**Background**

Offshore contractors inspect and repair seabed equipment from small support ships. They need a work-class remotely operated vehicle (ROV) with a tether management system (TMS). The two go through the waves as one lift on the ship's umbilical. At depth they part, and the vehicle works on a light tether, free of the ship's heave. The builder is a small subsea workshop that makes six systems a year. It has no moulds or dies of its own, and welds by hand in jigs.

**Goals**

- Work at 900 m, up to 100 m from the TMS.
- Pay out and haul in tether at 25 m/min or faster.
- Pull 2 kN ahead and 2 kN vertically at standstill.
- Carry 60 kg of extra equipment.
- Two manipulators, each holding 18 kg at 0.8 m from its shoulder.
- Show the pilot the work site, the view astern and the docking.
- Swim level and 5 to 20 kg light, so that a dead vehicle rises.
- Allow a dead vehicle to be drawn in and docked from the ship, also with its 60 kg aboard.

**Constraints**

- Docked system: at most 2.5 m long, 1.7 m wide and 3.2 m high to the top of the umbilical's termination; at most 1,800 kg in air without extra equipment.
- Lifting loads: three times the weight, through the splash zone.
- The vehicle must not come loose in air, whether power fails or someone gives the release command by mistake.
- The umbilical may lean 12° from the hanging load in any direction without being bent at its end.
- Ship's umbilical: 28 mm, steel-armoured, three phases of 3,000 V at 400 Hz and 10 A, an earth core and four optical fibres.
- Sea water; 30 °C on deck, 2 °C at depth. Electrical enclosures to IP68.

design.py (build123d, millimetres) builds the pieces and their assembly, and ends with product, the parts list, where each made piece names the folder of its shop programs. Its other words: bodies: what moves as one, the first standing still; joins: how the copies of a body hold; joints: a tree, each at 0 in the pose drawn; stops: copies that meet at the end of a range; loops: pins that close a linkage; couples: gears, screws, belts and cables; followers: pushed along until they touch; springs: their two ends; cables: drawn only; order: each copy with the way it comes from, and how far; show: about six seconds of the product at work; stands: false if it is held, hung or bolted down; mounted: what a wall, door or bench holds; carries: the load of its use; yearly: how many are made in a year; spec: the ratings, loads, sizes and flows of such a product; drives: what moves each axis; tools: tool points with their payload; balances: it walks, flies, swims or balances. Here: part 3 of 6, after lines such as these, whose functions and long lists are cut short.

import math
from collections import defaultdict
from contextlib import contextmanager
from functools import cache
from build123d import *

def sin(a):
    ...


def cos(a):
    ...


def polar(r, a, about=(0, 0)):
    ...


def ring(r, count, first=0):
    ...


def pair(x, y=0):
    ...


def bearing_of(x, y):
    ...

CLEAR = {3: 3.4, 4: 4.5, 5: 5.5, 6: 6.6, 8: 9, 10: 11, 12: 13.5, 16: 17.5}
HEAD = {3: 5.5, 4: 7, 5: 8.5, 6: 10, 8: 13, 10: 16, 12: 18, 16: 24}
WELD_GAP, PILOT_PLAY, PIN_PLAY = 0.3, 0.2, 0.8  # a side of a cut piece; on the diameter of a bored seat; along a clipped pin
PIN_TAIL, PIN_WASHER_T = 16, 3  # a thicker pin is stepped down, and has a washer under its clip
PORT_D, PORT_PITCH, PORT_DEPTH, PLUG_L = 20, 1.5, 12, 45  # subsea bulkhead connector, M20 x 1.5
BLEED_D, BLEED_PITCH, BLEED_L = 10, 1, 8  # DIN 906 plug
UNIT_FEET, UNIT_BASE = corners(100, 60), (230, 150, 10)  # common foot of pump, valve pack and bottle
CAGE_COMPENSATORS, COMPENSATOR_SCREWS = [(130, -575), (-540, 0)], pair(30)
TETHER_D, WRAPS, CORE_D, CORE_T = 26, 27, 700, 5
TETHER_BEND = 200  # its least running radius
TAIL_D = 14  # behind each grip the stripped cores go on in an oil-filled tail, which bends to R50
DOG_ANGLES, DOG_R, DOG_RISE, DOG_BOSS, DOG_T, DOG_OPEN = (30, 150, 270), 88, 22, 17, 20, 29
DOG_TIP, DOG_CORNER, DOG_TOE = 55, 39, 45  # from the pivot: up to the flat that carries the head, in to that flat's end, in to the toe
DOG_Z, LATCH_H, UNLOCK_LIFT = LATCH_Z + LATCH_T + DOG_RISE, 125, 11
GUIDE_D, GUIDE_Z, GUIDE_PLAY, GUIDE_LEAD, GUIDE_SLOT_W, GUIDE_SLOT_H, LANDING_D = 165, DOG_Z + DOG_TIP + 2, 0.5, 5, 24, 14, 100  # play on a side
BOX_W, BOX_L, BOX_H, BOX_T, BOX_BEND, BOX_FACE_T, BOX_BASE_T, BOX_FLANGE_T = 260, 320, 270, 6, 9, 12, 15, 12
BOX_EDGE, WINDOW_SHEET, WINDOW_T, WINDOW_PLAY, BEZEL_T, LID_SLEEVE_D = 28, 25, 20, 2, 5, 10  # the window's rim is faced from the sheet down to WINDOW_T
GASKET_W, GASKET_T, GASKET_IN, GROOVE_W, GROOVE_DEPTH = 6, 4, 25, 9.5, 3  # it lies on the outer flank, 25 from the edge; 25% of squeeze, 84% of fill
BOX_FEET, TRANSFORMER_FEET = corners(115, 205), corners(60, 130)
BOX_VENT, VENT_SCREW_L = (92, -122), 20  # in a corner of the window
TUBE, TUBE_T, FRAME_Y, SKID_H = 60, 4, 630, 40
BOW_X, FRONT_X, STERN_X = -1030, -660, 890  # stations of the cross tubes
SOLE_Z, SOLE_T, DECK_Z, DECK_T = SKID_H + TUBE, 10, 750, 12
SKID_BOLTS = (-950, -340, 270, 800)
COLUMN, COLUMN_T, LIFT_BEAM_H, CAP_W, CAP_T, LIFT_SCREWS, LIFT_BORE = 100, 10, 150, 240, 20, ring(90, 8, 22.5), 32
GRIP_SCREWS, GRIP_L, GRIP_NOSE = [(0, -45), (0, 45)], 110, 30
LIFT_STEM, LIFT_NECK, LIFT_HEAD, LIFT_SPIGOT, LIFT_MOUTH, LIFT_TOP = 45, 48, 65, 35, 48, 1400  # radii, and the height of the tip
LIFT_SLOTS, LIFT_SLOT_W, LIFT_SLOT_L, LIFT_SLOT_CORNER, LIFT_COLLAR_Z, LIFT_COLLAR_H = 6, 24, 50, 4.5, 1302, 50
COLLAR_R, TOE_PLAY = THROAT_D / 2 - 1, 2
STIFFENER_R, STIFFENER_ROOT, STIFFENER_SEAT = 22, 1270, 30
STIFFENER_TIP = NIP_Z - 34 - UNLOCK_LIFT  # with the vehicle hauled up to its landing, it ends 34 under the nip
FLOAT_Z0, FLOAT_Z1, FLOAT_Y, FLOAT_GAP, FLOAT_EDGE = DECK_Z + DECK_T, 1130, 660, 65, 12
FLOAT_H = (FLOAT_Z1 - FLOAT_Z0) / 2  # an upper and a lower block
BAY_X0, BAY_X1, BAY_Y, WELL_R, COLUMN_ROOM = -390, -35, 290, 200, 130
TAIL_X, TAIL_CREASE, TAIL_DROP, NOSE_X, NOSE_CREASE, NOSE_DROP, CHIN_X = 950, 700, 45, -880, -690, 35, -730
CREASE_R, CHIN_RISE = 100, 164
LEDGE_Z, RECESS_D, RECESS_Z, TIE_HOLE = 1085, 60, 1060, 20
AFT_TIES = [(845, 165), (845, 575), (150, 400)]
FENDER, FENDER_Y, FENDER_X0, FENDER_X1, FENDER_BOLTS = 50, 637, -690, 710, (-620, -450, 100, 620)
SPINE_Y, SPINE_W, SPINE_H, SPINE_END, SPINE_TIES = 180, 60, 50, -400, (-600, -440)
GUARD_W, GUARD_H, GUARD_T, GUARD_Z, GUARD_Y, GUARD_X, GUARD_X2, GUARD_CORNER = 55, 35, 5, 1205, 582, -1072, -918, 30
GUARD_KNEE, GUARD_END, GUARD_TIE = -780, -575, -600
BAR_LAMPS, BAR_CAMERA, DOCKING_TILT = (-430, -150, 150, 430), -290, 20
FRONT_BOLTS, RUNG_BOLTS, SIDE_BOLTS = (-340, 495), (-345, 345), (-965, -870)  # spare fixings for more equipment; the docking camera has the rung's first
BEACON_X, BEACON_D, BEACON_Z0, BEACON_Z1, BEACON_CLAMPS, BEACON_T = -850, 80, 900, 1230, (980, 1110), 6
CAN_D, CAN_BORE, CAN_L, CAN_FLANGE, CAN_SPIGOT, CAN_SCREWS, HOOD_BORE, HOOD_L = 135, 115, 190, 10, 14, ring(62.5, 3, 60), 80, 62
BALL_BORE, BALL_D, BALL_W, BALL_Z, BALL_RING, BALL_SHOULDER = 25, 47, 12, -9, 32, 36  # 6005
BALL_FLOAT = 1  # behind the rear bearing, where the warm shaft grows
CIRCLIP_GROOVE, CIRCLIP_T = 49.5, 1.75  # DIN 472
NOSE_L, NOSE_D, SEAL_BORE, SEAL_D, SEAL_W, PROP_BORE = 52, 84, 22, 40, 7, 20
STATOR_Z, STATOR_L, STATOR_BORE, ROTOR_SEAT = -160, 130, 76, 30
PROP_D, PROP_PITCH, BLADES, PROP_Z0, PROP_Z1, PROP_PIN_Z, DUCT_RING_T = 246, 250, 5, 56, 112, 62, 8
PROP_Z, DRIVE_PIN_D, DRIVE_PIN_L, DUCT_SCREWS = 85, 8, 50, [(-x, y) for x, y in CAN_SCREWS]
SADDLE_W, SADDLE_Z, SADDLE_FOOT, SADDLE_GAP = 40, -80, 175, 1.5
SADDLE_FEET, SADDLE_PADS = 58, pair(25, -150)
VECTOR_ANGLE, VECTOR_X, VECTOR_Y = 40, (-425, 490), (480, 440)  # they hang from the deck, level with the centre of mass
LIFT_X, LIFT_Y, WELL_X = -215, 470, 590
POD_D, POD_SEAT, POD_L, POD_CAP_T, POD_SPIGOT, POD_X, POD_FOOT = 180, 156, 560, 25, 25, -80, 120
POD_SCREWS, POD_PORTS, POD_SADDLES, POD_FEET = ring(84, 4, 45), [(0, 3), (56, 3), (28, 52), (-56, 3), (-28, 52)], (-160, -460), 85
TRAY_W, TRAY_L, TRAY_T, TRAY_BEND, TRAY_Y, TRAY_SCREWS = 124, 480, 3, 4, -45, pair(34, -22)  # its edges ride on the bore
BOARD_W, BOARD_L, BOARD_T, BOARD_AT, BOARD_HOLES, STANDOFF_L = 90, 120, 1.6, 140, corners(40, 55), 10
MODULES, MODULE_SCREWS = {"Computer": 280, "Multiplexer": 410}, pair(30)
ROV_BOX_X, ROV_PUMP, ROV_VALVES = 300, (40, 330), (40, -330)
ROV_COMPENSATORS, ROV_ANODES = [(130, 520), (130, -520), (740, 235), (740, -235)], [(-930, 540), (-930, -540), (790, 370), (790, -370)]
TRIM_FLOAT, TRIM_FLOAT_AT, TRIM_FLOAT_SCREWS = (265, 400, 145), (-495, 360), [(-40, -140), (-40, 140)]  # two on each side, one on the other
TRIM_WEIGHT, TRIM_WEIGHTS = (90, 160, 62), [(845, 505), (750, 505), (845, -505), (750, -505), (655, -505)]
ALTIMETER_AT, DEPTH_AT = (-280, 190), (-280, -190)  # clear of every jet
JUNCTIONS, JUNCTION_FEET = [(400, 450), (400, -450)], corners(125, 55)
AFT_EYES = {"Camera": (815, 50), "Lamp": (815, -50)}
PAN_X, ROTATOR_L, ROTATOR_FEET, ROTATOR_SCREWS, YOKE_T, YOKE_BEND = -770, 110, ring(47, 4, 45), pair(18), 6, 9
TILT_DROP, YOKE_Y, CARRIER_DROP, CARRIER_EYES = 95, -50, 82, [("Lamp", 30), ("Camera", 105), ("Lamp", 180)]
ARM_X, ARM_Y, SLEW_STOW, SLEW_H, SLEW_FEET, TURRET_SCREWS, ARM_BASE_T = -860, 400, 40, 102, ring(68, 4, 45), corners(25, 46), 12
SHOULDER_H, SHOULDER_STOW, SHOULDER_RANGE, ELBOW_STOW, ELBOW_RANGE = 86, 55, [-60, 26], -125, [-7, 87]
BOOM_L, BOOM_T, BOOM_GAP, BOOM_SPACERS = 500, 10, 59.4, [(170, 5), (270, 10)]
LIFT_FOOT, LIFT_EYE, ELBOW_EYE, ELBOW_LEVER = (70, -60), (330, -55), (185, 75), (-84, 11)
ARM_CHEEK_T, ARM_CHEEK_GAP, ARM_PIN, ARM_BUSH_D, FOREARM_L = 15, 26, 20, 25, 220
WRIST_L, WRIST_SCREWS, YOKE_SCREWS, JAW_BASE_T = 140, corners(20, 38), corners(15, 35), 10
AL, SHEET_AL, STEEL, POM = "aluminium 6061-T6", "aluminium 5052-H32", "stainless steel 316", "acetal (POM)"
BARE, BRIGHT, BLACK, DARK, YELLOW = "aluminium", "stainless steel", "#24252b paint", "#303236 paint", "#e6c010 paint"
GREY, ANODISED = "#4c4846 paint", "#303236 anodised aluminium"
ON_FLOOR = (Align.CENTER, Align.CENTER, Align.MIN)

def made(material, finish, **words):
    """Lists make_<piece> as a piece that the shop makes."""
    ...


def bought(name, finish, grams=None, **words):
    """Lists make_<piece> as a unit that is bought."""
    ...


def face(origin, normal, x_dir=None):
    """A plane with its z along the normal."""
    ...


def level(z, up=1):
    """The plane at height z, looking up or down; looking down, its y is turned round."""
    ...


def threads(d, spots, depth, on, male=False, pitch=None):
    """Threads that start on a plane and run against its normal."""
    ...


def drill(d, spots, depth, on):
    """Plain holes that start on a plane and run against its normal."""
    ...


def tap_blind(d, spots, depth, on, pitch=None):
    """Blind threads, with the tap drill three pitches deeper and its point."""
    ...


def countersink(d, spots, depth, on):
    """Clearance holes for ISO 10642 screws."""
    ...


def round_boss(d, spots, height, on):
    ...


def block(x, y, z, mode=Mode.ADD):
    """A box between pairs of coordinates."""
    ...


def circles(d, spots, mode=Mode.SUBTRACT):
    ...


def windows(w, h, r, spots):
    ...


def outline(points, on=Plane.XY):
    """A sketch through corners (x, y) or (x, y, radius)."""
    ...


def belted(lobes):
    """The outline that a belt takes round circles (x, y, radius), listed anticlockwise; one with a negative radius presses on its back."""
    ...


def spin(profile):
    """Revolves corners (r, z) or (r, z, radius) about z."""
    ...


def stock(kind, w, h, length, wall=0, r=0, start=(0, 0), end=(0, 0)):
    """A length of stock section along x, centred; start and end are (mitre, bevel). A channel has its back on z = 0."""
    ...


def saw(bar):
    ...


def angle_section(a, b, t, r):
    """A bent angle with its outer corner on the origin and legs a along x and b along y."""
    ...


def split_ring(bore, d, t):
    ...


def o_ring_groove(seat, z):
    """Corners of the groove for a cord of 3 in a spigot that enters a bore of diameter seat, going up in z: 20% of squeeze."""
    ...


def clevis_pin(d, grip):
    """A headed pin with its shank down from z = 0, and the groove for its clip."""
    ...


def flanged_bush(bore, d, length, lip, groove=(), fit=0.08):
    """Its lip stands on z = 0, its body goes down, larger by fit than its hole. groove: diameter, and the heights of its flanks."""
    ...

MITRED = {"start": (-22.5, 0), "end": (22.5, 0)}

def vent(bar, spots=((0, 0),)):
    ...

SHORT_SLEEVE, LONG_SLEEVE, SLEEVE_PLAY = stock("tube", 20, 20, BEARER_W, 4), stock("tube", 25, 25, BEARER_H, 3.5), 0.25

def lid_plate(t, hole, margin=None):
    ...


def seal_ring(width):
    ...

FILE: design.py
@made(AL, DARK)
def make_box_flange():
    """Faced and grooved after welding."""
    with BuildPart() as part:
        add(lid_plate(BOX_FLANGE_T, 6, BOX_EDGE + BOX_FACE_T))
        extrude(level(BOX_FLANGE_T) * seal_ring(GROOVE_W), amount=-GROOVE_DEPTH, mode=Mode.SUBTRACT)
    return part.part


@made("rubber NBR", "black rubber")
def make_box_gasket():
    with BuildPart() as part:
        extrude(seal_ring(GASKET_W), amount=GASKET_T)
    return part.part


def window_pane():
    """What stands up inside the bezel."""
    with BuildSketch() as flat:
        RectangleRounded(BOX_W - 2 * WINDOW_PLAY, BOX_L - 2 * WINDOW_PLAY, 10)
    return flat.sketch


@made("acrylic", "#4a2c1c plastic")
def make_box_window():
    """Cast sheet, annealed; the oil's 0.5 bar bends it with 3 MPa. Its rim is faced to the sleeves' length within 0.1, so the gasket's squeeze doesn't
    depend on the sheet. It has room to grow round the sleeves, which take the screws' force. The vent opens in its underside, the highest point of the oil."""
    with BuildPart() as part:
        add(lid_plate(WINDOW_T, LID_SLEEVE_D + 2))
        extrude(window_pane(), amount=WINDOW_SHEET)
        drill(10, [BOX_VENT], WINDOW_SHEET, level(WINDOW_SHEET))
    return part.part


LID_SLEEVE_BORE = 7


@made(AL, BARE)
def make_lid_sleeve():
    return sleeve(LID_SLEEVE_BORE, LID_SLEEVE_D, WINDOW_T)


@made(AL, "#6c6c6c paint")
def make_box_bezel():
    return lid_plate(BEZEL_T, CLEAR[6], BOX_EDGE)


TRANSFORMER_X, TRANSFORMER_H = -70, 230


def transformer():
    with BuildPart() as part:
        block((-80, 80), (-142, 142), (0, 6))
        block((-40, 40), (-115, 115), (0, TRANSFORMER_H))
        with BuildSketch(Plane.XY.offset(40)):
            with Locations((0, -78), (0, 0), (0, 78)):
                RectangleRounded(-2 * TRANSFORMER_X, 74, 18)
        extrude(amount=175)
        drill(CLEAR[6], TRANSFORMER_FEET, 6, level(6))
    return part.part


@bought("oil-immersed transformer and rectifier with fuses, 3 kV 400 Hz to 600 V DC and 24 V DC, 6 kVA", "copper", 28000, material="copper")
def make_cage_transformer():
    return transformer()


@bought("oil-immersed transformer and rectifier with fuses, 3 kV 400 Hz to 600 V DC and 24 V DC, 45 kVA", "copper", 52000, material="copper")
def make_vehicle_transformer():
    return transformer()


# ======================================================================== vehicle frame

INNER_Y = FRAME_Y - TUBE / 2
BOTTOM_RAIL = stock("box", TUBE, TUBE, STERN_X - BOW_X + TUBE, TUBE_T)
TOP_RAIL = stock("box", TUBE, TUBE, STERN_X - FRONT_X + TUBE, TUBE_T)
CROSS_TUBE = stock("box", TUBE, TUBE, 2 * INNER_Y, TUBE_T)
FRAME_POST = stock("box", TUBE, TUBE, DECK_Z - TUBE - SOLE_Z, TUBE_T)
LIFT_BEAM = stock("box", COLUMN, LIFT_BEAM_H, 2 * INNER_Y, COLUMN_T)
LIFT_COLUMN = stock("box", COLUMN, COLUMN, FLOAT_Z1 - CAP_T - DECK_Z, COLUMN_T)
SKID = stock("rect", TUBE, SKID_H, BOTTOM_RAIL["length"] - SKID_H, start=(0, -45), end=(0, 45))
FRAME_MIDDLE = (BOW_X + STERN_X) / 2
SKID_SPOTS = [(x - FRAME_MIDDLE, 0) for x in SKID_BOLTS]


def thruster_frames():
    """Name and place of each thruster; its -y points to the saddle's foot."""
    frames = {}
    for end, x, y, aft in zip(("bow", "stern"), VECTOR_X, VECTOR_Y, (1, -1)):
        for name, side in (("port", -1), ("starboard", 1)):
            axis = Vector(aft * cos(VECTOR_ANGLE), side * sin(VECTOR_ANGLE), 0)
            origin = Vector(x, side * y, DECK_Z - SADDLE_FOOT) - axis * PROP_Z
            frames[f"{name} {end}"] = Plane(origin, x_dir=Vector(0, 0, -1).cross(axis), z_dir=axis).location
    z = FLOAT_Z0 + SADDLE_W / 2 - SADDLE_Z
    frames["port lift"] = Pos(LIFT_X, -LIFT_Y, z) * Rot(0, 0, 180)
    frames["starboard lift"] = Pos(LIFT_X, LIFT_Y, z)
    frames["stern lift"] = Pos(WELL_X, 0, z) * Rot(0, 0, -90)
    return frames


THRUSTERS = thruster_frames()


def in_plan(place, *point):
    return tuple((place * Pos(*point)).position)[:2]


def moved(spots, to):
    return [(x + to[0], y + to[1]) for x, y in spots]


def both_sides(spots):
    return [(x, side * y) for x, y in spots for side in (-1, 1)]


VECTOR_SCREWS = [in_plan(place, x, 0, SADDLE_Z) for name, place in THRUSTERS.items() if "lift" not in name for x in (-SADDLE_FEET, SADDLE_FEET)]
ARM_SPOTS = both_sides([(ARM_X, ARM_Y)])
FENDER_TIES = both_sides([(x, FENDER_Y) for x in FENDER_BOLTS])
BOW_TIES = [*[(x, SPINE_Y) for x in SPINE_TIES], (GUARD_TIE, GUARD_Y)]


@made(AL, BLACK)
def make_bottom_rail():
    with BuildPart() as part:
        saw(BOTTOM_RAIL)
        drill(SHORT_SLEEVE["w"] + SLEEVE_PLAY, SKID_SPOTS, TUBE, level(TUBE / 2))
    return part.part


@made(AL, BLACK)
def make_top_rail():
    with BuildPart() as part:
        saw(TOP_RAIL)
    return part.part


@made(AL, BLACK)
def make_cross_tube():
    with BuildPart() as part:
        saw(CROSS_TUBE)
        vent(CROSS_TUBE, pair(500))
    return part.part


@made(AL, BLACK)
def make_frame_post():
    with BuildPart() as part:
        saw(FRAME_POST)
        vent(FRAME_POST, pair(250))
    return part.part


@made(AL, BLACK)
def make_lift_beam():
    with BuildPart() as part:
        saw(LIFT_BEAM)
        drill(LIFT_BORE, [(0, 0)], LIFT_BEAM_H, level(LIFT_BEAM_H / 2))
        drill(8, [spot[::-1] for spot in GRIP_SCREWS], COLUMN_T, level(-LIFT_BEAM_H / 2, -1))
    return part.part


@made(AL, BLACK)
def make_lift_column():
    with BuildPart() as part:
        saw(LIFT_COLUMN)
    return part.part


@made(AL, BLACK)
def make_column_cap():
    with BuildPart() as part:
        with BuildSketch():
            RectangleRounded(CAP_W, CAP_W, 40)
            Circle(25, mode=Mode.SUBTRACT)
        extrude(amount=CAP_T)
        drill(12, LIFT_SCREWS, CAP_T, level(CAP_T))
    return part.part


@made("HDPE", "black plastic")
def make_skid():
    with BuildPart() as part:
        saw(SKID)
        countersink(10, SKID_SPOTS, SKID_H, level(-SKID_H / 2, -1))
    return part.part

@made(AL, BLACK)
def make_sole_plate():
    with BuildPart() as part:
        with BuildSketch():
            with Locations((FRAME_MIDDLE, 0)):
                RectangleRounded(BOTTOM_RAIL["length"], 2 * INNER_Y - 2, 10)
            windows(170, 380, 40, [(-795, 0)])
            windows(270, 235, 60, both_sides([(LIFT_X, LIFT_Y - 12)]))
            windows(170, 220, 40, [(-310, 0)])
            circles(280, [(WELL_X, 0)])
            windows(200, 180, 40, both_sides([(400, 460)]))
            windows(180, 280, 40, [(ROV_BOX_X, 0)])
            circles(60, [*both_sides([(-130, 200), (570, 520), (-950, 270)]), (-560, 0), (90, 0)])
            circles(44, [ALTIMETER_AT])
        extrude(amount=SOLE_T)
        top = level(SOLE_T)
        drill(8, [*moved(BOX_FEET, (ROV_BOX_X, 0)), *moved(UNIT_FEET, ROV_PUMP), *moved(UNIT_FEET, ROV_VALVES), *moved(GAUGE_FEET, ALTIMETER_AT), *moved(GAUGE_FEET, DEPTH_AT)], SOLE_T, top)
        drill(8, [s for at in JUNCTIONS for s in moved(JUNCTION_FEET, at)], SOLE_T, top)
        drill(10, [*ROV_ANODES, *TRIM_WEIGHTS, *both_sides(moved(TRIM_FLOAT_SCREWS, TRIM_FLOAT_AT))], SOLE_T, top)
        drill(CLEAR[10], [s for at in ARM_SPOTS for s in moved(SLEW_FEET, at)], SOLE_T, top)
        drill(CLEAR[8], [*AFT_EYES.values(), *[s for at in ROV_COMPENSATORS for s in moved(COMPENSATOR_SCREWS, at)]], SOLE_T, top)
        drill(CLEAR[10], both_sides([(x, POD_FEET) for x in POD_SADDLES]), SOLE_T, top)
    return part.part


@made(AL, BLACK, threads=threads(10, FENDER_TIES, DECK_T, level(DECK_T)))
def make_deck_plate():
    lifts = [place for name, place in THRUSTERS.items() if "lift" in name]
    half = [(STERN_X + TUBE / 2, FLOAT_Y, 10), (FRONT_X - TUBE / 2, FLOAT_Y, 10), (CHIN_X, 600, 20), (CHIN_X, 70, 20), (PAN_X - 62, 62, 30)]
    with BuildPart() as part:
        with BuildSketch():
            add(outline(half + [(x, -y, r) for x, y, r in half[::-1]]))
            windows(COLUMN + 24, COLUMN + 24, 12, [(0, 0)])
            for place in lifts:
                add(outline([(*in_plan(place, x, y), 50) for x, y in ((-145, -115), (145, -115), (145, 125), (-145, 125))]), mode=Mode.SUBTRACT)
            windows(290, 420, 40, [(-235, 0)])
            windows(260, 560, 40, [(230, 0)])
            windows(130, 330, 40, both_sides([(770, 370)]))
            windows(270, 220, 40, both_sides([(365, 450)]))
            windows(170, 200, 40, [(-520, 0)])
            circles(CLEAR[12], both_sides(AFT_TIES + BOW_TIES))
        extrude(amount=DECK_T)
        top = level(DECK_T)
        drill(10, FENDER_TIES, DECK_T, top)
        countersink(10, VECTOR_SCREWS, DECK_T, top)
        drill(CLEAR[10], [in_plan(place, *spot) for place in lifts for spot in SADDLE_PADS], DECK_T, top)
        drill(6, moved(ROTATOR_FEET, (PAN_X, 0)), DECK_T, top)
    return part.part


@made(STEEL, BRIGHT)
def make_lift_flange():
    with BuildPart() as part:
        with BuildSketch():
            Circle(112)
            Circle(LIFT_SPIGOT + WELD_GAP, mode=Mode.SUBTRACT)
        extrude(amount=CAP_T)
        drill(CLEAR[12], LIFT_SCREWS, CAP_T, level(CAP_T))
    return part.part


LIFT_UNDER, LIFT_SLOT_R = DOG_Z + DOG_TIP - FLOAT_Z1, DOG_R - DOG_TOE - TOE_PLAY


@made(STEEL, BRIGHT)
def make_lift_point():
    """From the top of the floats. The dogs latch at any heading; within 60 degrees their toes drop into the slots and stop the vehicle turning."""
    bore, top, shoulder, root = LIFT_BORE / 2, LIFT_TOP - FLOAT_Z1, LIFT_COLLAR_Z - FLOAT_Z1, STIFFENER_ROOT - FLOAT_Z1
    with BuildPart() as part:
        spin([(bore, 1), (LIFT_SPIGOT - 1, 1), (LIFT_SPIGOT, 2), (LIFT_SPIGOT, CAP_T), (LIFT_STEM, CAP_T), (LIFT_STEM, shoulder), (LIFT_NECK, shoulder), (LIFT_NECK, LIFT_UNDER, 1.5), (LIFT_HEAD, LIFT_UNDER),
              (LIFT_HEAD, top - GUIDE_LEAD), (LIFT_HEAD - GUIDE_LEAD, top), (LIFT_MOUTH, top, 6), (STIFFENER_R, top - 52, TETHER_BEND), (STIFFENER_R, root), (bore, root)])
        for k in range(LIFT_SLOTS):
            out = Vector(*polar(1, 360 * k / LIFT_SLOTS))
            with BuildSketch(Plane(out * LIFT_SLOT_R + Vector(0, 0, LIFT_UNDER - LIFT_SLOT_L / 2), x_dir=(0, 0, 1), z_dir=out)):
                RectangleRounded(LIFT_SLOT_L, LIFT_SLOT_W, LIFT_SLOT_CORNER)
            extrude(amount=LIFT_HEAD - LIFT_NECK, mode=Mode.SUBTRACT)
    return part.part


@made(STEEL, BRIGHT)
def make_lift_collar():
    """It passes cone and seat, and runs in the bore of the latch's base: the lower of the lift point's two lands."""
    r, bore = COLLAR_R, LIFT_STEM + PILOT_PLAY / 2
    with BuildPart() as part:
        spin([(bore, 0), (r - 8, 0), (r, 12), (r, LIFT_COLLAR_H - 5), (r - 5, LIFT_COLLAR_H), (bore, LIFT_COLLAR_H)])
    return part.part


@bought("tapered polyurethane bend stiffener for 26 mm tether, 44 x 200, 70 Shore D", "black plastic", 140, material="TPU")
def make_bend_stiffener():
    bore, r, length = TETHER_D / 2 + 0.2, STIFFENER_R - 0.05, STIFFENER_TIP - STIFFENER_ROOT
    with BuildPart() as part:
        spin([(bore, 0), (r, 0), (r, STIFFENER_SEAT), (r - 1, LIFT_TOP - STIFFENER_ROOT), (bore + 1.5, length), (bore, length)])
    return part.part


GRIP = "potted aramid termination for 26 mm tether, 40 kN, with breakout into an oil-filled 14 mm tail of bend radius 50 with keyed plug"


def tether_grip(hole):
    """Jacket and aramid end in it; only the tail leaves its nose."""
    with BuildPart() as part:
        with BuildSketch():
            SlotOverall(116, 60, rotation=90)
        extrude(amount=10)
        spin([(0, 0), (29, 0), (29, GRIP_L - GRIP_NOSE), (12, GRIP_L), (0, GRIP_L)])
        Hole(TAIL_D / 2 + 0.2)
        drill(TETHER_D + 0.4, [(0, 0)], GRIP_L - GRIP_NOSE, level(0, -1))
        drill(hole, GRIP_SCREWS, 10, level(10))
    return part.part


@bought(f"{GRIP}, two-bolt flange", BRIGHT, 1400, material=STEEL)
def make_tether_grip():
    return tether_grip(CLEAR[8])


@bought(f"{GRIP}, tapped flange", BRIGHT, 1400, material=STEEL, threads=threads(8, GRIP_SCREWS, 10, level(0, -1)))
def make_drum_grip():
    return tether_grip(8)


# ======================================================================== floats, fenders and guard

FLOAT_GRADE = "epoxy syntactic foam, 385 kg/m3, rated 1000 m"
AFT_PLAN = [(BAY_X1, COLUMN_ROOM, 15), (COLUMN_ROOM, COLUMN_ROOM, 25), (COLUMN_ROOM, FLOAT_GAP, 15), (790, FLOAT_GAP, 30), (TAIL_X, 125, 30), (TAIL_X, FLOAT_Y - 55, 30), (TAIL_X - 60, FLOAT_Y, 30), (BAY_X1, FLOAT_Y, 15)]
BOW_PLAN = [(NOSE_X, 125, 30), (-780, FLOAT_GAP, 30), (-COLUMN_ROOM, FLOAT_GAP, 15), (-COLUMN_ROOM, COLUMN_ROOM, 25), (BAY_X1 - 10, COLUMN_ROOM, 15), (BAY_X1 - 10, BAY_Y, 15), (BAY_X0, BAY_Y, 25),
            (BAY_X0, FLOAT_Y, 15), (NOSE_CREASE, FLOAT_Y, 30), (-800, 600, 30), (-810, 545, 15), (NOSE_X, 545, 30)]
AFT_HOLES = [*AFT_TIES, *[(x, FENDER_Y) for x in FENDER_BOLTS if x > BAY_X1]]
BOW_HOLES = [*BOW_TIES, *[(x, FENDER_Y) for x in FENDER_BOLTS if x < BAY_X0]]
UPPER_Z = FLOAT_Z0 + FLOAT_H


# Plan, crease and fall along x of each sloping end.
AFT_CROWN, BOW_CROWN = (AFT_PLAN, TAIL_CREASE, TAIL_DROP / (TAIL_X - TAIL_CREASE)), (BOW_PLAN, NOSE_CREASE, NOSE_DROP / (NOSE_X - NOSE_CREASE))
# Seats of fenders and guard: from x, to x, from y, to y, depth.
FENDER_SEAT = (FENDER_Y - FENDER / 2 - 1, FLOAT_Y + 30, FLOAT_Z1 - LEDGE_Z)
AFT_LEDGES = [(BAY_X1 - 30, FENDER_X1 + 8, *FENDER_SEAT)]
BOW_LEDGES = [(NOSE_X - 30, BAY_X0 + 30, *FENDER_SEAT), (NOSE_X - 30, GUARD_END + 10, GUARD_Y - GUARD_W / 2 - 2, *FENDER_SEAT[1:]),
              (NOSE_X - 30, SPINE_END + 12, SPINE_Y - SPINE_W / 2 - 1, SPINE_Y + SPINE_W / 2 + 1, SPINE_H)]


def float_block(plan, side_view):
    """The plan, cut to a side view in x and z."""
    extrude(outline(plan), amount=FLOAT_H)
    extrude(outline(side_view, Plane.XZ), amount=FLOAT_Y + 10, both=True, mode=Mode.INTERSECT)


def upper_float(plan, crease, fall, ledges, holes):
    end = math.copysign(1000, fall)
    with BuildPart() as part:
        float_block(plan, [(-end, -1), (end, -1), (end, FLOAT_H - fall * (end - crease)), (crease, FLOAT_H, CREASE_R), (-end, FLOAT_H)])
        walls = {e for f in part.faces() if abs(f.normal_at().Z) < 1e-6 for e in f.edges()}
        fillet([e for f in part.faces() if f.normal_at().Z > 0.5 for e in f.edges() if e in walls], FLOAT_EDGE)
        for x0, x1, y0, y1, depth in ledges:
            extrude(outline([(x0, y0, 12), (x1, y0, 12), (x1, y1, 12), (x0, y1, 12)], level(FLOAT_H - depth)), amount=depth, mode=Mode.SUBTRACT)
        drill(TIE_HOLE, holes, FLOAT_H, level(FLOAT_H))
    return part.part


@made("foam", YELLOW)
def make_starboard_aft_float():
    with BuildPart() as part:
        add(upper_float(*AFT_CROWN, AFT_LEDGES, AFT_HOLES))
        drill(2 * WELL_R, [(WELL_X, 0)], FLOAT_H, level(FLOAT_H))
        drill(RECESS_D, AFT_TIES, FLOAT_Z1 - RECESS_Z, level(FLOAT_H))
    return part.part


@made("foam", YELLOW)
def make_starboard_bow_float():
    return upper_float(*BOW_CROWN, BOW_LEDGES, BOW_HOLES)


@made("foam", YELLOW)
def make_aft_underfloat():
    """Turned over, it serves the port side."""
    with BuildPart() as part:
        extrude(outline(AFT_PLAN), amount=FLOAT_H)
        drill(2 * WELL_R, [(WELL_X, 0)], FLOAT_H, level(FLOAT_H))
        drill(TIE_HOLE, AFT_HOLES, FLOAT_H, level(FLOAT_H))
    return part.part


@made("foam", YELLOW)
def make_starboard_bow_underfloat():
    with BuildPart() as part:
        float_block(BOW_PLAN, [(0, -1), (0, FLOAT_H + 1), (NOSE_X - 1, FLOAT_H + 1), (NOSE_X - 1, CHIN_RISE), (CHIN_X, 0), (CHIN_X, -1)])
        drill(TIE_HOLE, BOW_HOLES, FLOAT_H, level(FLOAT_H))
    return part.part


@made("foam", YELLOW)
def make_trim_float():
    with BuildPart() as part:
        with BuildSketch():
            RectangleRounded(*TRIM_FLOAT[:2], 30)
        extrude(amount=TRIM_FLOAT[2])
        drill(TIE_HOLE, TRIM_FLOAT_SCREWS, TRIM_FLOAT[2], level(TRIM_FLOAT[2]))
    return part.part


FLOAT_SLEEVE = stock("tube", 18, 18, 2 * TRIM_FLOAT[2], 3)


@made(AL, BARE)
def make_float_sleeve():
    with BuildPart() as part:
        saw(FLOAT_SLEEVE)
    return part.part


def port_of(starboard):
    with BuildPart() as part:
        add(mirror(starboard, Plane.XZ, mode=Mode.PRIVATE))
    return part.part


@made("foam", YELLOW)
def make_port_aft_float():
    return port_of(make_starboard_aft_float())


@made("foam", YELLOW)
def make_port_bow_float():
    return port_of(make_starboard_bow_float())


@made("foam", YELLOW)
def make_port_bow_underfloat():
    return port_of(make_starboard_bow_underfloat())


@made(STEEL, BRIGHT)
def make_float_washer():
    with BuildPart() as part:
        Cylinder(27, 4, align=ON_FLOOR)
        Hole(CLEAR[12] / 2)
    return part.part


FENDER_BAR = stock("rect", FENDER, FENDER, FENDER_X1 - FENDER_X0, r=8)
FENDER_SPOTS, FENDER_SINK = [(x - (FENDER_X0 + FENDER_X1) / 2, 0) for x in FENDER_BOLTS], 18


@made("HDPE", "#26282e plastic")
def make_fender():
    with BuildPart() as part:
        saw(FENDER_BAR)
        drill(CLEAR[10], FENDER_SPOTS, FENDER, level(FENDER / 2))
        drill(25, FENDER_SPOTS, FENDER_SINK, level(FENDER / 2))
    return part.part


def guard_stock(length, **ends):
    return stock("channel", GUARD_W, GUARD_H, length, GUARD_T, **ends)


GUARD_CUT, GUARD_DROP = GUARD_CORNER * cos(45), GUARD_Z - LEDGE_Z
GUARD_FRONT = guard_stock(2 * (GUARD_Y - GUARD_CUT), **MITRED)
GUARD_MITRE = guard_stock(GUARD_CORNER, **MITRED)
GUARD_RUNG = guard_stock(2 * GUARD_Y - GUARD_W)
GUARD_ARMS = {side: guard_stock(GUARD_KNEE - GUARD_X - GUARD_CUT, start=(-22.5 * side, 0), end=(0, 22.5)) for side in (-1, 1)}
SIDE_SPOTS = [x - GUARD_KNEE + GUARD_ARMS[1]["length"] / 2 for x in SIDE_BOLTS]
GUARD_SLOPE = guard_stock(GUARD_DROP / sin(45), start=(0, -22.5), end=(0, -22.5))
GUARD_FOOT = guard_stock(GUARD_END - GUARD_KNEE - GUARD_DROP, start=(0, 22.5))
SPINE = stock("channel", SPINE_W, SPINE_H, SPINE_END - GUARD_X2 + GUARD_W / 2, GUARD_T)
SPINE_MIDDLE = SPINE_END - SPINE["length"] / 2
GUARD_PROP = stock("box", 40, 40, GUARD_Z - FLOAT_Z1 + SPINE_H - GUARD_T, 4)
BEACON_BRACKET = stock("channel", 80, 40, GUARD_Z + GUARD_H - BEACON_CLAMPS[0] + 25, BEACON_T)
BRACKET_MIDDLE = GUARD_Z + GUARD_H - BEACON_BRACKET["length"] / 2


def guard_piece(bar, d=None, spots=()):
    with BuildPart() as part:
        saw(bar)
        if d:
            drill(d, [(x, 0) for x in spots], GUARD_T, level(GUARD_T))
    return part.part


@made(AL, BLACK)
def make_guard_front():
    return guard_piece(GUARD_FRONT, CLEAR[8], [*BAR_LAMPS, BAR_CAMERA, *FRONT_BOLTS])


@made(AL, BLACK)
def make_guard_mitre():
    return guard_piece(GUARD_MITRE)


@made(AL, BLACK)
def make_guard_rung():
    return guard_piece(GUARD_RUNG, CLEAR[8], [0, *RUNG_BOLTS])


@made(AL, BLACK)
def make_port_guard_arm():
    return guard_piece(GUARD_ARMS[-1], CLEAR[8], SIDE_SPOTS)


@made(AL, BLACK)
def make_starboard_guard_arm():
    return guard_piece(GUARD_ARMS[1], CLEAR[8], SIDE_SPOTS)


@made(AL, BLACK)
def make_guard_slope():
    return guard_piece(GUARD_SLOPE)


@made(AL, BLACK)
def make_guard_foot():
    return guard_piece(GUARD_FOOT, CLEAR[12], [GUARD_TIE - GUARD_END + GUARD_FOOT["length"] / 2])


@made(AL, BLACK)
def make_guard_spine():
    return guard_piece(SPINE, CLEAR[12], [x - SPINE_MIDDLE for x in SPINE_TIES])


@made(AL, BLACK)
def make_guard_prop():
    with BuildPart() as part:
        saw(GUARD_PROP)
        vent(GUARD_PROP)
    return part.part


@made(AL, BLACK)
def make_guard_cap():
    with BuildPart() as part:
        Box(60, GUARD_W, GUARD_T, align=ON_FLOOR)
    return part.part


@made(AL, BARE)
def make_guard_rib():
    with BuildPart() as part:
        Box(GUARD_W - 2 * (GUARD_T + WELD_GAP), GUARD_H - GUARD_T, GUARD_T, align=(Align.CENTER, Align.MIN, Align.CENTER))
    return part.part


@made(AL, BLACK)
def make_beacon_bracket():
    with BuildPart() as part:
        saw(BEACON_BRACKET)
        drill(CLEAR[8], [(z - BRACKET_MIDDLE, 0) for z in BEACON_CLAMPS], BEACON_T, level(BEACON_T))
    return part.part


CLAMP_REACH = 62
CLAMP_FACE = face((0, CLAMP_REACH, 0), (0, 1, 0))


@bought("stainless pipe clamp 80 with M8 boss", BRIGHT, 160, material=STEEL, threads=threads(8, [(0, 0)], 14, CLAMP_FACE))
def make_beacon_clamp():
    with BuildPart() as part:
        Cylinder(BEACON_D / 2 + 3, 22)
        block((-10, 10), (0, CLAMP_REACH), (-11, 11))
        Hole(BEACON_D / 2)
        drill(8, [(0, 0)], 14, CLAMP_FACE)
    return part.part


BEACON, BEACON_HEAD_L = "acoustic positioning beacon 80 x 330 with its own battery, 1000 m", 75


@bought(BEACON, "#d9b64a paint", 2200, material=AL)
def make_beacon():
    with BuildPart() as part:
        spin([(0, BEACON_Z0), (BEACON_D / 2, BEACON_Z0, 6), (BEACON_D / 2, BEACON_Z1 - BEACON_HEAD_L), (0, BEACON_Z1 - BEACON_HEAD_L)])
    return part.part


@bought(BEACON, "#8c2a24 plastic", 500, material="TPU")
def make_beacon_transducer():
    with BuildPart() as part:
        spin([(0, BEACON_Z1 - BEACON_HEAD_L), (BEACON_D / 2 + 2, BEACON_Z1 - BEACON_HEAD_L), (BEACON_D / 2 + 2, BEACON_Z1, 6), (0, BEACON_Z1)])
    return part.part


SONAR_L = 220


@bought("scanning sonar 675 kHz 24 V 12 W, 1000 m", DARK, 2200, material=AL, threads=threads(8, [(0, 0)], 16, level(0)))
def make_sonar():
    with BuildPart() as part:
        spin([(0, 0), (20, 0), (20, -15), (38, -15), (38, -150), (45, -155), (45, -SONAR_L, 25), (0, -SONAR_L)])
        drill(8, [(0, 0)], 16, level(0))
    return part.part


# ======================================================================== thrusters


CAN_PLUGS = [face((0, side * CAN_D / 2, z), (0, side, 0)) for side, z in ((-1, -22), (1, 22 - CAN_L))]  # vent and drain


@made(AL, ANODISED)
def make_thruster_tube():
    r, bore = CAN_D / 2, CAN_BORE / 2
    with BuildPart() as part:
        spin([(bore + 0.8, 0), (r, 0), (r, -CAN_L), (bore + 0.8, -CAN_L), (bore, 2 - CAN_L), (bore, -2)])
        tap_blind(5, CAN_SCREWS + DUCT_SCREWS, 14, level(0))
        tap_blind(5, [(x, -y) for x, y in CAN_SCREWS], 14, level(-CAN_L, -1))
        for on in CAN_PLUGS:
            drill(BLEED_D, [(0, 0)], CAN_D - CAN_BORE, on)
    return part.part


@made(AL, ANODISED)
def make_thruster_nose():
    spigot, seat, shoulder = CAN_BORE / 2 - 0.04, BALL_D / 2, BALL_Z + 2 * BALL_W
    groove = [(seat, BALL_Z), (CIRCLIP_GROOVE / 2, BALL_Z), (CIRCLIP_GROOVE / 2, BALL_Z - CIRCLIP_T - 0.1), (seat, BALL_Z - CIRCLIP_T - 0.1)]
    with BuildPart() as part:
        spin([(seat + 0.5, -CAN_SPIGOT), (spigot - 1, -CAN_SPIGOT), (spigot, 1 - CAN_SPIGOT), *o_ring_groove(CAN_BORE, -CAN_SPIGOT / 2), (spigot, 0), (CAN_D / 2, 0), (CAN_D / 2, CAN_FLANGE),
              (NOSE_D / 2, CAN_FLANGE), (NOSE_D / 2, CAN_FLANGE + DUCT_RING_T), (30, NOSE_L), (SEAL_D / 2 + 0.5, NOSE_L), (SEAL_D / 2, NOSE_L - 0.5), (SEAL_D / 2, NOSE_L - SEAL_W),
              (BALL_SHOULDER / 2, NOSE_L - SEAL_W), (BALL_SHOULDER / 2, shoulder), (seat, shoulder), *groove, (seat, 0.5 - CAN_SPIGOT)])
        drill(CLEAR[5], CAN_SCREWS + DUCT_SCREWS, CAN_FLANGE, level(CAN_FLANGE))
    return part.part


LEAD_HOLES, LEAD_HOLE_D = pair(31), 9


@made(AL, ANODISED)
def make_thruster_bulkhead():
    """From the rear of the tube."""
    front, rear, seat, back = CAN_BORE / 2 - 0.04, HOOD_BORE / 2 - 0.04, BALL_D / 2, -CAN_FLANGE - CAN_SPIGOT
    with BuildPart() as part:
        spin([(BALL_SHOULDER / 2, back), (rear - 1, back), (rear, back + 1), *o_ring_groove(HOOD_BORE, back + CAN_SPIGOT / 2), (rear, -CAN_FLANGE), (CAN_D / 2, -CAN_FLANGE), (CAN_D / 2, 0), (front, 0),
              *o_ring_groove(CAN_BORE, CAN_SPIGOT / 2), (front, CAN_SPIGOT - 1), (front - 1, CAN_SPIGOT), (seat + 0.5, CAN_SPIGOT), (seat, CAN_SPIGOT - 0.5), (seat, CAN_SPIGOT - BALL_W - BALL_FLOAT), (BALL_SHOULDER / 2, CAN_SPIGOT - BALL_W - BALL_FLOAT)])
        drill(CLEAR[5], CAN_SCREWS, CAN_FLANGE, level(0))
        drill(LEAD_HOLE_D, LEAD_HOLES, CAN_SPIGOT - back, level(CAN_SPIGOT))
    return part.part


HOOD_Z = -CAN_L - CAN_FLANGE


@made(AL, ANODISED)
def make_thruster_hood():
    bore, floor = HOOD_BORE / 2, PORT_DEPTH - HOOD_L
    with BuildPart() as part:
        spin([(bore + 0.8, 0), (CAN_D / 2, 0), (CAN_D / 2, -CAN_FLANGE), (47, -CAN_FLANGE), (47, -HOOD_L, 20), (PORT_D / 2, -HOOD_L), (PORT_D / 2, floor), (bore, floor), (bore, -2)])
        drill(CLEAR[5], CAN_SCREWS, CAN_FLANGE, level(0))
    return part.part


@made(STEEL, BRIGHT)
def make_thruster_shaft():
    """It steps down from bearings to seal to propeller, so that nothing is forced over the seal's track or the cross hole."""
    r, seat, track, end = BALL_BORE / 2, ROTOR_SEAT / 2, SEAL_BORE / 2, PROP_BORE / 2
    rear, front, tip = CAN_SPIGOT - CAN_L, BALL_Z + 2 * BALL_W, PROP_Z1
    with BuildPart() as part:
        spin([(0, rear - BALL_W), (r - 0.8, rear - BALL_W), (r, rear - BALL_W + 0.8), (r, rear), (seat, rear), (seat, BALL_Z), (r, BALL_Z), (r, front + 1), (track, front + 5),
              (track, NOSE_L + 0.5), (end, PROP_Z0 - 0.5), (end, tip - 2), (end - 1, tip), (0, tip)])
        tap_blind(8, [(0, 0)], 18, level(tip))
        drill(DRIVE_PIN_D, [(0, PROP_PIN_Z)], PROP_BORE, face((end, 0, 0), (1, 0, 0)))
    return part.part


def sleeve(bore, d, length):
    with BuildPart() as part:
        Cylinder(d / 2, length, align=ON_FLOOR)
        Hole(bore / 2)
    return part.part


THRUSTER_MOTOR = "frameless brushless motor 115 x 130, 600 V 5 kW, 30 N m at 1600 rpm, oil-cooled, with Hall sensors"  # 29 kPa of shear in its gap


@bought(THRUSTER_MOTOR, "copper", 5200, material="electrical steel M270-35A")
def make_stator():
    return sleeve(STATOR_BORE, CAN_BORE - 0.06, STATOR_L)


@bought(THRUSTER_MOTOR, BRIGHT, 2300, material=STEEL)
def make_rotor():
    return sleeve(ROTOR_SEAT + 0.06, STATOR_BORE - 2, STATOR_L - 10)


@bought("BEARING 6005", BRIGHT)
def make_bearing_inner():
    return sleeve(BALL_BORE, BALL_RING, BALL_W)


@bought("BEARING 6005", BRIGHT)
def make_bearing_outer():
    return sleeve(BALL_RING + 0.1, BALL_D, BALL_W)


@bought("circlip DIN 472 47 x 1.75", BRIGHT, 8, material="stainless spring steel 301", flexible=True)
def make_circlip():
    return split_ring(BALL_D - 6, CIRCLIP_GROOVE, CIRCLIP_T)


@bought("rotary shaft seal 22 x 40 x 7, NBR, double lip", "black rubber", 8, material="rubber NBR")
def make_shaft_seal():
    return sleeve(SEAL_BORE, SEAL_D, SEAL_W)


DRIVER_L, DRIVER_RECESS = 26, 14


@bought("potted pressure-tolerant brushless motor driver 600 V 15 A, command +-5 V, overload trip", "#1f5c34 plastic", 260, material=AL)
def make_thruster_driver():
    with BuildPart() as part:
        Cylinder(HOOD_BORE / 2 - 0.1, DRIVER_L, align=ON_FLOOR)
        drill(40, [(0, 0)], DRIVER_RECESS, level(0, -1))
        drill(8, [(0, -13), (0, 13)], DRIVER_L, level(DRIVER_L))  # for the oil
    return part.part


@bought(f"ISO2338 {DRIVE_PIN_D}x{DRIVE_PIN_L}", BRIGHT, material=STEEL)
def make_drive_pin():
    with BuildPart() as part:
        Cylinder(DRIVE_PIN_D / 2, DRIVE_PIN_L, align=ON_FLOOR)
    return part.part


@made(STEEL, BRIGHT)
def make_propeller_washer():
    return sleeve(CLEAR[8], 36, 4)


@made("PA12", "#1e1f22 plastic")
def make_propeller():
    sections = [(22, 46, 15), (60, 72, 9.5), (95, 90, 6), (128, 100, 4)]  # radius, chord, thickness
    with BuildPart() as blade:
        for r, chord, t in sections:
            with BuildSketch(face((r, 0, PROP_Z), (1, 0, 0))):
                with BuildLine():
                    ends = [(-chord / 2, 0.7), (0, t / 2), (chord / 2, 0.7), (chord / 2, -0.7), (0, -t / 2), (-chord / 2, -0.7)]
                    pitch = bearing_of(2 * math.pi * r, PROP_PITCH)
                    p = [polar(y, pitch + 90, polar(x, pitch)) for x, y in ends]
                    ThreePointArc(*p[:3])
                    Line(p[2], p[3])
                    ThreePointArc(*p[3:])
                    Line(p[5], p[0])
                make_face()
        loft()
        Cylinder(PROP_D / 2, 2 * PROP_Z1, rotation=(0, 0, 180), mode=Mode.INTERSECT)
    with BuildPart() as part:
        spin([(0, PROP_Z0), (31, PROP_Z0), (31, PROP_Z1, 8), (0, PROP_Z1)])
        with PolarLocations(0, BLADES, 180 / BLADES):
            add(blade.part)
        drill(PROP_BORE + 0.4, [(0, 0)], PROP_Z1 - PROP_Z0, level(PROP_Z1))
        long, wide = DRIVE_PIN_L / 2 + 1, DRIVE_PIN_D / 2 + 0.25
        block((-long, long), (-wide, wide), (PROP_Z0, PROP_PIN_Z + DRIVE_PIN_D / 2), Mode.SUBTRACT)
    return part.part


DUCT_SLEEVE = stock("tube", 10, 10, DUCT_RING_T, 2)  # the screws clamp through metal


@made(AL, BARE)
def make_duct_sleeve():
    with BuildPart() as part:
        saw(DUCT_SLEEVE)
    return part.part


@made("PA12", "#34363e plastic")
def make_duct():
    throat, z0 = PROP_D / 2 + 2, CAN_FLANGE
    with BuildPart() as part:
        spin([(throat, 50, 60), (throat, 115, 150), (throat + 6, 150, 2), (throat + 12, 150, 2), (throat + 28, 45, 40), (throat + 24, 20, 4), (throat + 11, 20, 6)])
        spin([(NOSE_D / 2 + 0.2, z0), (CAN_D / 2 + 6, z0), (CAN_D / 2 + 6, z0 + DUCT_RING_T), (NOSE_D / 2 + 0.2, z0 + DUCT_RING_T)])
        for a in range(30, 360, 60):
            radial = Plane((0, 0, 0), x_dir=(cos(a), sin(a), 0), z_dir=(sin(a), -cos(a), 0))
            extrude(outline([(46, z0 + 1), (CAN_D / 2 + 4, z0 + 1), (throat + 16, 26), (throat + 16, 54), (46, 40)], radial), amount=3, both=True)
        # The nozzle is hollow, and floods through holes in its leading edge.
        revolve(outline([(throat + 2.5, 50.5, 57), (throat + 2.5, 115, 147), (throat + 7, 141, 1), (throat + 11, 141, 1), (throat + 25.5, 45, 37), (throat + 22, 22.5, 2), (throat + 13, 22.5, 3)], Plane.XZ), Axis.Z, mode=Mode.SUBTRACT)
        drill(8, ring(throat + 17.5, 6), 6, level(25))
        drill(DUCT_SLEEVE["w"] + 0.3, DUCT_SCREWS, DUCT_RING_T, level(z0 + DUCT_RING_T))
        drill(HEAD[5] + 1.5, CAN_SCREWS, DUCT_RING_T, level(z0 + DUCT_RING_T))
    return part.part


def saddle_screws(d):
    return pair(d / 2 + 13)


def saddle(d, foot, feet, window):
    """The lower half of a split clamp, on a foot toward -y."""
    half = d / 2 + 24
    with BuildPart() as part:
        with BuildSketch():
            add(outline([(-half, -SADDLE_GAP), (-half, -foot, 6), (half, -foot, 6), (half, -SADDLE_GAP)]))
            Circle(d / 2, mode=Mode.SUBTRACT)
            if window:
                windows(100, 52, 14, [(0, -104)])
        extrude(amount=SADDLE_W / 2, both=True)
        tap_blind(8, saddle_screws(d), 22, face((0, -SADDLE_GAP, 0), (0, 1, 0)))
        tap_blind(10, pair(feet), 22, face((0, -foot, 0), (0, -1, 0)))
        if window:
            drill(10, SADDLE_PADS, SADDLE_W, level(SADDLE_W / 2))
    return part.part


STRAP_EAR = 22


def strap(d):
    half, r = d / 2 + 24, d / 2 + 7
    with BuildPart() as part:
        with BuildSketch() as flat:
            Circle(r)
            Rectangle(2 * half, 2 * STRAP_EAR)
            fillet([v for v in flat.vertices() if abs(v.X) < r], 9)
            Circle(d / 2, mode=Mode.SUBTRACT)
            split(bisect_by=Plane.XZ.offset(-SADDLE_GAP), keep=Keep.BOTTOM)
        extrude(amount=SADDLE_W / 2, both=True)
        drill(CLEAR[8], saddle_screws(d), STRAP_EAR, face((0, STRAP_EAR, 0), (0, 1, 0)))
        drill(HEAD[8] + 1, saddle_screws(d), r, face((0, STRAP_EAR + r, 0), (0, 1, 0)))
    return part.part


@made(AL, ANODISED)
def make_thruster_saddle():
    return saddle(CAN_D, SADDLE_FOOT, SADDLE_FEET, True)


@made(AL, ANODISED)
def make_thruster_strap():
    return strap(CAN_D)


# ======================================================================== pod and equipment


@made(AL, ANODISED)
def make_pod_saddle():
    return saddle(POD_D, POD_FOOT, POD_FEET, False)


@made(AL, ANODISED)
def make_pod_strap():
    return strap(POD_D)


@made(AL, "#8a8c84 anodised aluminium")
def make_pod_tube():
    r, seat, deep = POD_D / 2, POD_SEAT / 2, POD_SPIGOT + 3
    end = [(seat - 1, deep + 2), (seat, deep), (seat, 2), (seat + 0.8, 0), (r, 0)]
    with BuildPart() as part:
        spin([*[(x, -z) for x, z in end], *[(x, z - POD_L) for x, z in end[::-1]]])
        tap_blind(6, POD_SCREWS, 18, level(0))
        tap_blind(6, POD_SCREWS, 18, level(-POD_L, -1))
    return part.part


POD_RINGS = (-18, -8)


def pod_cap(ports, tray=False):
    spigot = POD_SEAT / 2 - 0.04
    with BuildPart() as part:
        spin([(0, -POD_SPIGOT), (spigot - 1, -POD_SPIGOT), (spigot, 1 - POD_SPIGOT), *[p for z in POD_RINGS for p in o_ring_groove(POD_SEAT, z)], (spigot, 0), (POD_D / 2, 0), (POD_D / 2, POD_CAP_T - 1), (POD_D / 2 - 1, POD_CAP_T), (0, POD_CAP_T)])
        drill(CLEAR[6], POD_SCREWS, POD_CAP_T, level(POD_CAP_T))
        drill(PORT_D - PORT_PITCH, ports, POD_CAP_T + POD_SPIGOT, level(POD_CAP_T))
        drill(PORT_D, ports, PORT_DEPTH + 4, level(POD_CAP_T))
        if tray:
            tap_blind(6, [(x, -y) for x, y in TRAY_SCREWS], 12, level(-POD_SPIGOT, -1))
    return part.part


@made(AL, "#8a8c84 anodised aluminium")
def make_pod_cap():
    return pod_cap([(0, 0)])


@made(AL, "#8a8c84 anodised aluminium")
def make_pod_head():
    return pod_cap(POD_PORTS, tray=True)


TRAY_LIP = 34


@made(SHEET_AL, BARE)
def make_pod_tray():
    """Along x from the pod's head, with its lip up z."""
    with BuildPart() as part:
        extrude(outline(angle_section(TRAY_L, TRAY_LIP, TRAY_T, TRAY_BEND), Plane.XZ), amount=TRAY_W / 2, both=True)
        drill(CLEAR[6], [(x, y - TRAY_Y) for x, y in TRAY_SCREWS], TRAY_T, face((TRAY_T, 0, 0), (1, 0, 0)))
        drill(4.2, [(BOARD_AT + y, x) for x, y in BOARD_HOLES], TRAY_T, level(TRAY_T))
        drill(CLEAR[4], [(at + x, y) for at in MODULES.values() for x, y in MODULE_SCREWS], TRAY_T, level(TRAY_T))
    return part.part


@bought(f"STANDOFF M3x{STANDOFF_L}", BRIGHT)
def make_standoff():
    return sleeve(3, 4.2, STANDOFF_L)


@made("FR4", "#1c6b38 plastic")
def make_valve_board():
    with BuildPart() as part:
        with BuildSketch():
            RectangleRounded(BOARD_W, BOARD_L, 3)
            circles(3.2, BOARD_HOLES)
        extrude(amount=BOARD_T)
    return part.part


MODULE_H = 55


def module():
    with BuildPart() as part:
        Box(110, 96, MODULE_H, align=ON_FLOOR)
        drill(4, MODULE_SCREWS, 10, level(0, -1))
    return part.part

@bought("vehicle computer 24 V 15 W with compass, three gyros, thruster outputs and insulation monitor", DARK, 650, material=AL, threads=threads(4, MODULE_SCREWS, 10, level(0, -1)))
def make_computer():
    return module()


@bought("fibre-optic video and data multiplexer 24 V 10 W", BARE, 550, material=AL, threads=threads(4, MODULE_SCREWS, 10, level(0, -1)))
def make_multiplexer():
    return module()


JUNCTION_H = 90


@bought("oil-filled subsea junction box with fused terminal rails, 600 V 63 A and 24 V, and hose ports", DARK, 6500, material=AL)
def make_junction_box():
    with BuildPart() as part:
        Box(280, 150, 8, align=ON_FLOOR)
        with BuildSketch():
            RectangleRounded(220, 160, 15)
        extrude(amount=JUNCTION_H)
        drill(CLEAR[8], JUNCTION_FEET, 8, level(8))
    return part.part


GAUGE_FEET, GAUGE_H = [(0, -38), (0, 38)], 130


def gauge():
    with BuildPart() as part:
        with BuildSketch():
            SlotOverall(100, 56, rotation=90)
        extrude(amount=8)
        Cylinder(24, GAUGE_H, align=ON_FLOOR)
        drill(CLEAR[8], GAUGE_FEET, 8, level(8))
    return part.part


@bought("altimeter 500 kHz 24 V 2 W, RS-485", DARK, 700, material=AL)
def make_altimeter():
    return gauge()


@bought("depth sensor 110 bar 24 V 1 W, RS-485", BRIGHT, 900, material=STEEL)
def make_depth_sensor():
    return gauge()


@bought("lead trim weight 10 kg", "#5a5c62 paint", 10000)
def make_trim_weight():
    with BuildPart() as part:
        Box(*TRIM_WEIGHT, align=ON_FLOOR)
        chamfer(part.edges().group_by(Axis.Z)[-1], 6)
        Hole(CLEAR[10] / 2)
    return part.part


ROTATOR = "oil-filled subsea rotary actuator 24 V 40 W, strain wave gear 100:1, 20 N m, absolute encoder and brake"


@bought(ROTATOR, DARK, 1400, material=AL)
def make_rotator():
    with BuildPart() as part:
        spin([(0, 0), (55, 0), (55, 8), (38, 8), (38, ROTATOR_L - 12), (15.1, ROTATOR_L - 12), (15.1, ROTATOR_L - 40), (0, ROTATOR_L - 40)])
        drill(CLEAR[6], ROTATOR_FEET, 8, level(8))
    return part.part


@bought(ROTATOR, BRIGHT, 400, material=STEEL, threads=threads(6, ROTATOR_SCREWS, 10, level(ROTATOR_L)))
def make_rotator_output():
    with BuildPart() as part:
        spin([(0, ROTATOR_L - 40), (15, ROTATOR_L - 40), (15, ROTATOR_L - 11.5), (28, ROTATOR_L - 11.5), (28, ROTATOR_L), (0, ROTATOR_L)])
        drill(6, ROTATOR_SCREWS, 10, level(ROTATOR_L))
    return part.part


YOKE_LEGS, CARRIER_LEGS = (28 - YOKE_Y, TILT_DROP + 50), (CARRIER_EYES[-1][1] + 20, CARRIER_DROP + 28)


@made(SHEET_AL, BLACK)
def make_pan_yoke():
    """The leg along x bears on the pan output, the leg up z carries the tilt actuator."""
    with BuildPart() as part:
        extrude(outline(angle_section(*YOKE_LEGS, YOKE_T, YOKE_BEND), Plane.XZ), amount=50, both=True)
        drill(CLEAR[6], [(-YOKE_Y, x) for x, _ in ROTATOR_SCREWS], YOKE_T, level(YOKE_T))
        drill(6, moved(ROTATOR_FEET, (0, TILT_DROP)), YOKE_T, face((YOKE_T, 0, 0), (1, 0, 0)))
    return part.part


@made(SHEET_AL, BLACK)
def make_camera_carrier():
    """The leg up z bears on the tilt output, the leg along x carries camera and lamps."""
    with BuildPart() as part:
        extrude(outline(angle_section(*CARRIER_LEGS, YOKE_T, YOKE_BEND), Plane.XZ), amount=30, both=True)
        drill(CLEAR[8], [(x, 0) for _, x in CARRIER_EYES], YOKE_T, level(YOKE_T))
        drill(CLEAR[6], moved(ROTATOR_SCREWS, (0, CARRIER_DROP)), YOKE_T, face((YOKE_T, 0, 0), (1, 0, 0)))
    return part.part


# ======================================================================== arms

SLEW = "helical hydraulic rotary actuator 120 degrees, 300 N m at 140 bar, with load-bearing flange and hose manifold"


@bought(SLEW, DARK, 4200, material=AL)
def make_slew_actuator():
    with BuildPart() as part:
        spin([(0, 0), (80, 0), (80, 12), (56, 12), (56, SLEW_H - 17), (30.1, SLEW_H - 17), (30.1, SLEW_H - 55), (0, SLEW_H - 55)])
        drill(CLEAR[10], SLEW_FEET, 12, level(12))
    return part.part


@bought(SLEW, BRIGHT, 2000, material=STEEL, threads=threads(8, TURRET_SCREWS, 15, level(SLEW_H)))
def make_slew_output():
    with BuildPart() as part:
        spin([(0, SLEW_H - 55), (30, SLEW_H - 55), (30, SLEW_H - 16.5), (59, SLEW_H - 16.5), (59, SLEW_H), (0, SLEW_H)])
        drill(8, TURRET_SCREWS, 15, level(SLEW_H))
    return part.part


def screwed_disc(d, t, screw, spots):
    with BuildPart() as part:
        Cylinder(d / 2, t, align=ON_FLOOR)
        drill(CLEAR[screw], spots, t, level(t))
    return part.part


@made(AL, BARE)
def make_turret_base():
    return screwed_disc(130, ARM_BASE_T, 8, TURRET_SCREWS)


@made(AL, BARE)
def make_turret_cheek():
    """About the shoulder."""
    with BuildPart() as part:
        extrude(belted([(0, 0, 28), (-34, -SHOULDER_H, 14), (40, -SHOULDER_H, 14), (*LIFT_FOOT, 20)]), amount=ARM_CHEEK_T)
        block((-60, 100), (-SHOULDER_H - 20, -SHOULDER_H), (0, ARM_CHEEK_T), Mode.SUBTRACT)
        drill(ARM_BUSH_D, [(0, 0)], ARM_CHEEK_T, level(ARM_CHEEK_T))
        drill(ARM_PIN, [LIFT_FOOT], ARM_CHEEK_T, level(ARM_CHEEK_T))
    return part.part


@made(AL, BARE)
def make_boom_plate():
    with BuildPart() as part:
        with BuildSketch():
            add(belted([(0, 0, 32), (*LIFT_EYE, 22), (BOOM_L, 0, 32), (*ELBOW_EYE, 22)]))
            circles(14, BOOM_SPACERS)
            circles(44, [(95, 10), (370, 5)])
            # Notches clear the cylinders' pins with the boom down and the elbow out.
            circles(38, [polar(math.hypot(*LIFT_FOOT), bearing_of(*LIFT_FOOT) - SHOULDER_STOW - SHOULDER_RANGE[0]),
                         polar(math.hypot(*ELBOW_LEVER), bearing_of(*ELBOW_LEVER) + ELBOW_STOW + ELBOW_RANGE[1], (BOOM_L, 0))])
        extrude(amount=BOOM_T)
        drill(ARM_PIN, [(0, 0), LIFT_EYE, (BOOM_L, 0), ELBOW_EYE], BOOM_T, level(BOOM_T))
    return part.part


BOOM_SPACER = stock("tube", 40, 40, BOOM_GAP, 5)


@made(AL, BARE)
def make_boom_spacer():
    with BuildPart() as part:
        saw(BOOM_SPACER)
    return part.part


@made(AL, BARE)
def make_forearm_cheek():
    """About the elbow."""
    with BuildPart() as part:
        with BuildSketch():
            add(belted([(*ELBOW_LEVER, 20), (0, 0, 28)]))
            add(belted([(0, 0, 27), (FOREARM_L, 0, 34)]))
            split(bisect_by=Plane.YZ.offset(FOREARM_L), keep=Keep.BOTTOM)
            circles(26, [(90, 0), (150, 0)])
        extrude(amount=ARM_CHEEK_T)
        drill(ARM_BUSH_D, [(0, 0)], ARM_CHEEK_T, level(ARM_CHEEK_T))
        drill(ARM_PIN, [ELBOW_LEVER], ARM_CHEEK_T, level(ARM_CHEEK_T))
    return part.part


@made(AL, BARE)
def make_wrist_flange():
    return screwed_disc(112, ARM_BASE_T, 8, WRIST_SCREWS)


@made(POM, "white plastic")
def make_arm_bush():
    with BuildPart() as part:
        flanged_bush(ARM_PIN + 0.15, ARM_BUSH_D, ARM_CHEEK_T, 1)
    return part.part


LONG_GRIP, SHORT_GRIP = BOOM_GAP + 2 * BOOM_T, ARM_CHEEK_GAP + 2 * ARM_CHEEK_T


@made(STEEL, BRIGHT)
def make_long_pin():
    with BuildPart() as part:
        clevis_pin(ARM_PIN, LONG_GRIP)
    return part.part


@made(STEEL, BRIGHT)
def make_short_pin():
    with BuildPart() as part:
        clevis_pin(ARM_PIN, SHORT_GRIP)
    return part.part


@bought(f"ISO7089 M{PIN_TAIL}", BRIGHT, material=STEEL)
def make_pin_washer():
    return sleeve(PIN_TAIL + 1, 30, PIN_WASHER_T)


ARM_CYLINDER = "double-acting hydraulic cylinder 32/20, stroke 125, 255 between bushed eyes, 140 bar"


@bought(ARM_CYLINDER, DARK, 900, material=AL)
def make_arm_cylinder():
    """Along x from its eye, whose axis is z."""
    with BuildPart() as part:
        Cylinder(18, ARM_CHEEK_GAP - 1)
        block((0, 62), (-13, 13), (-12, 12))
        round_boss(44, [(0, 0)], 172, face((60, 0, 0), (1, 0, 0)))
        drill(20.1, [(0, 0)], 168, face((232, 0, 0), (1, 0, 0)))
        Hole(ARM_PIN / 2 + 0.02)
    return part.part
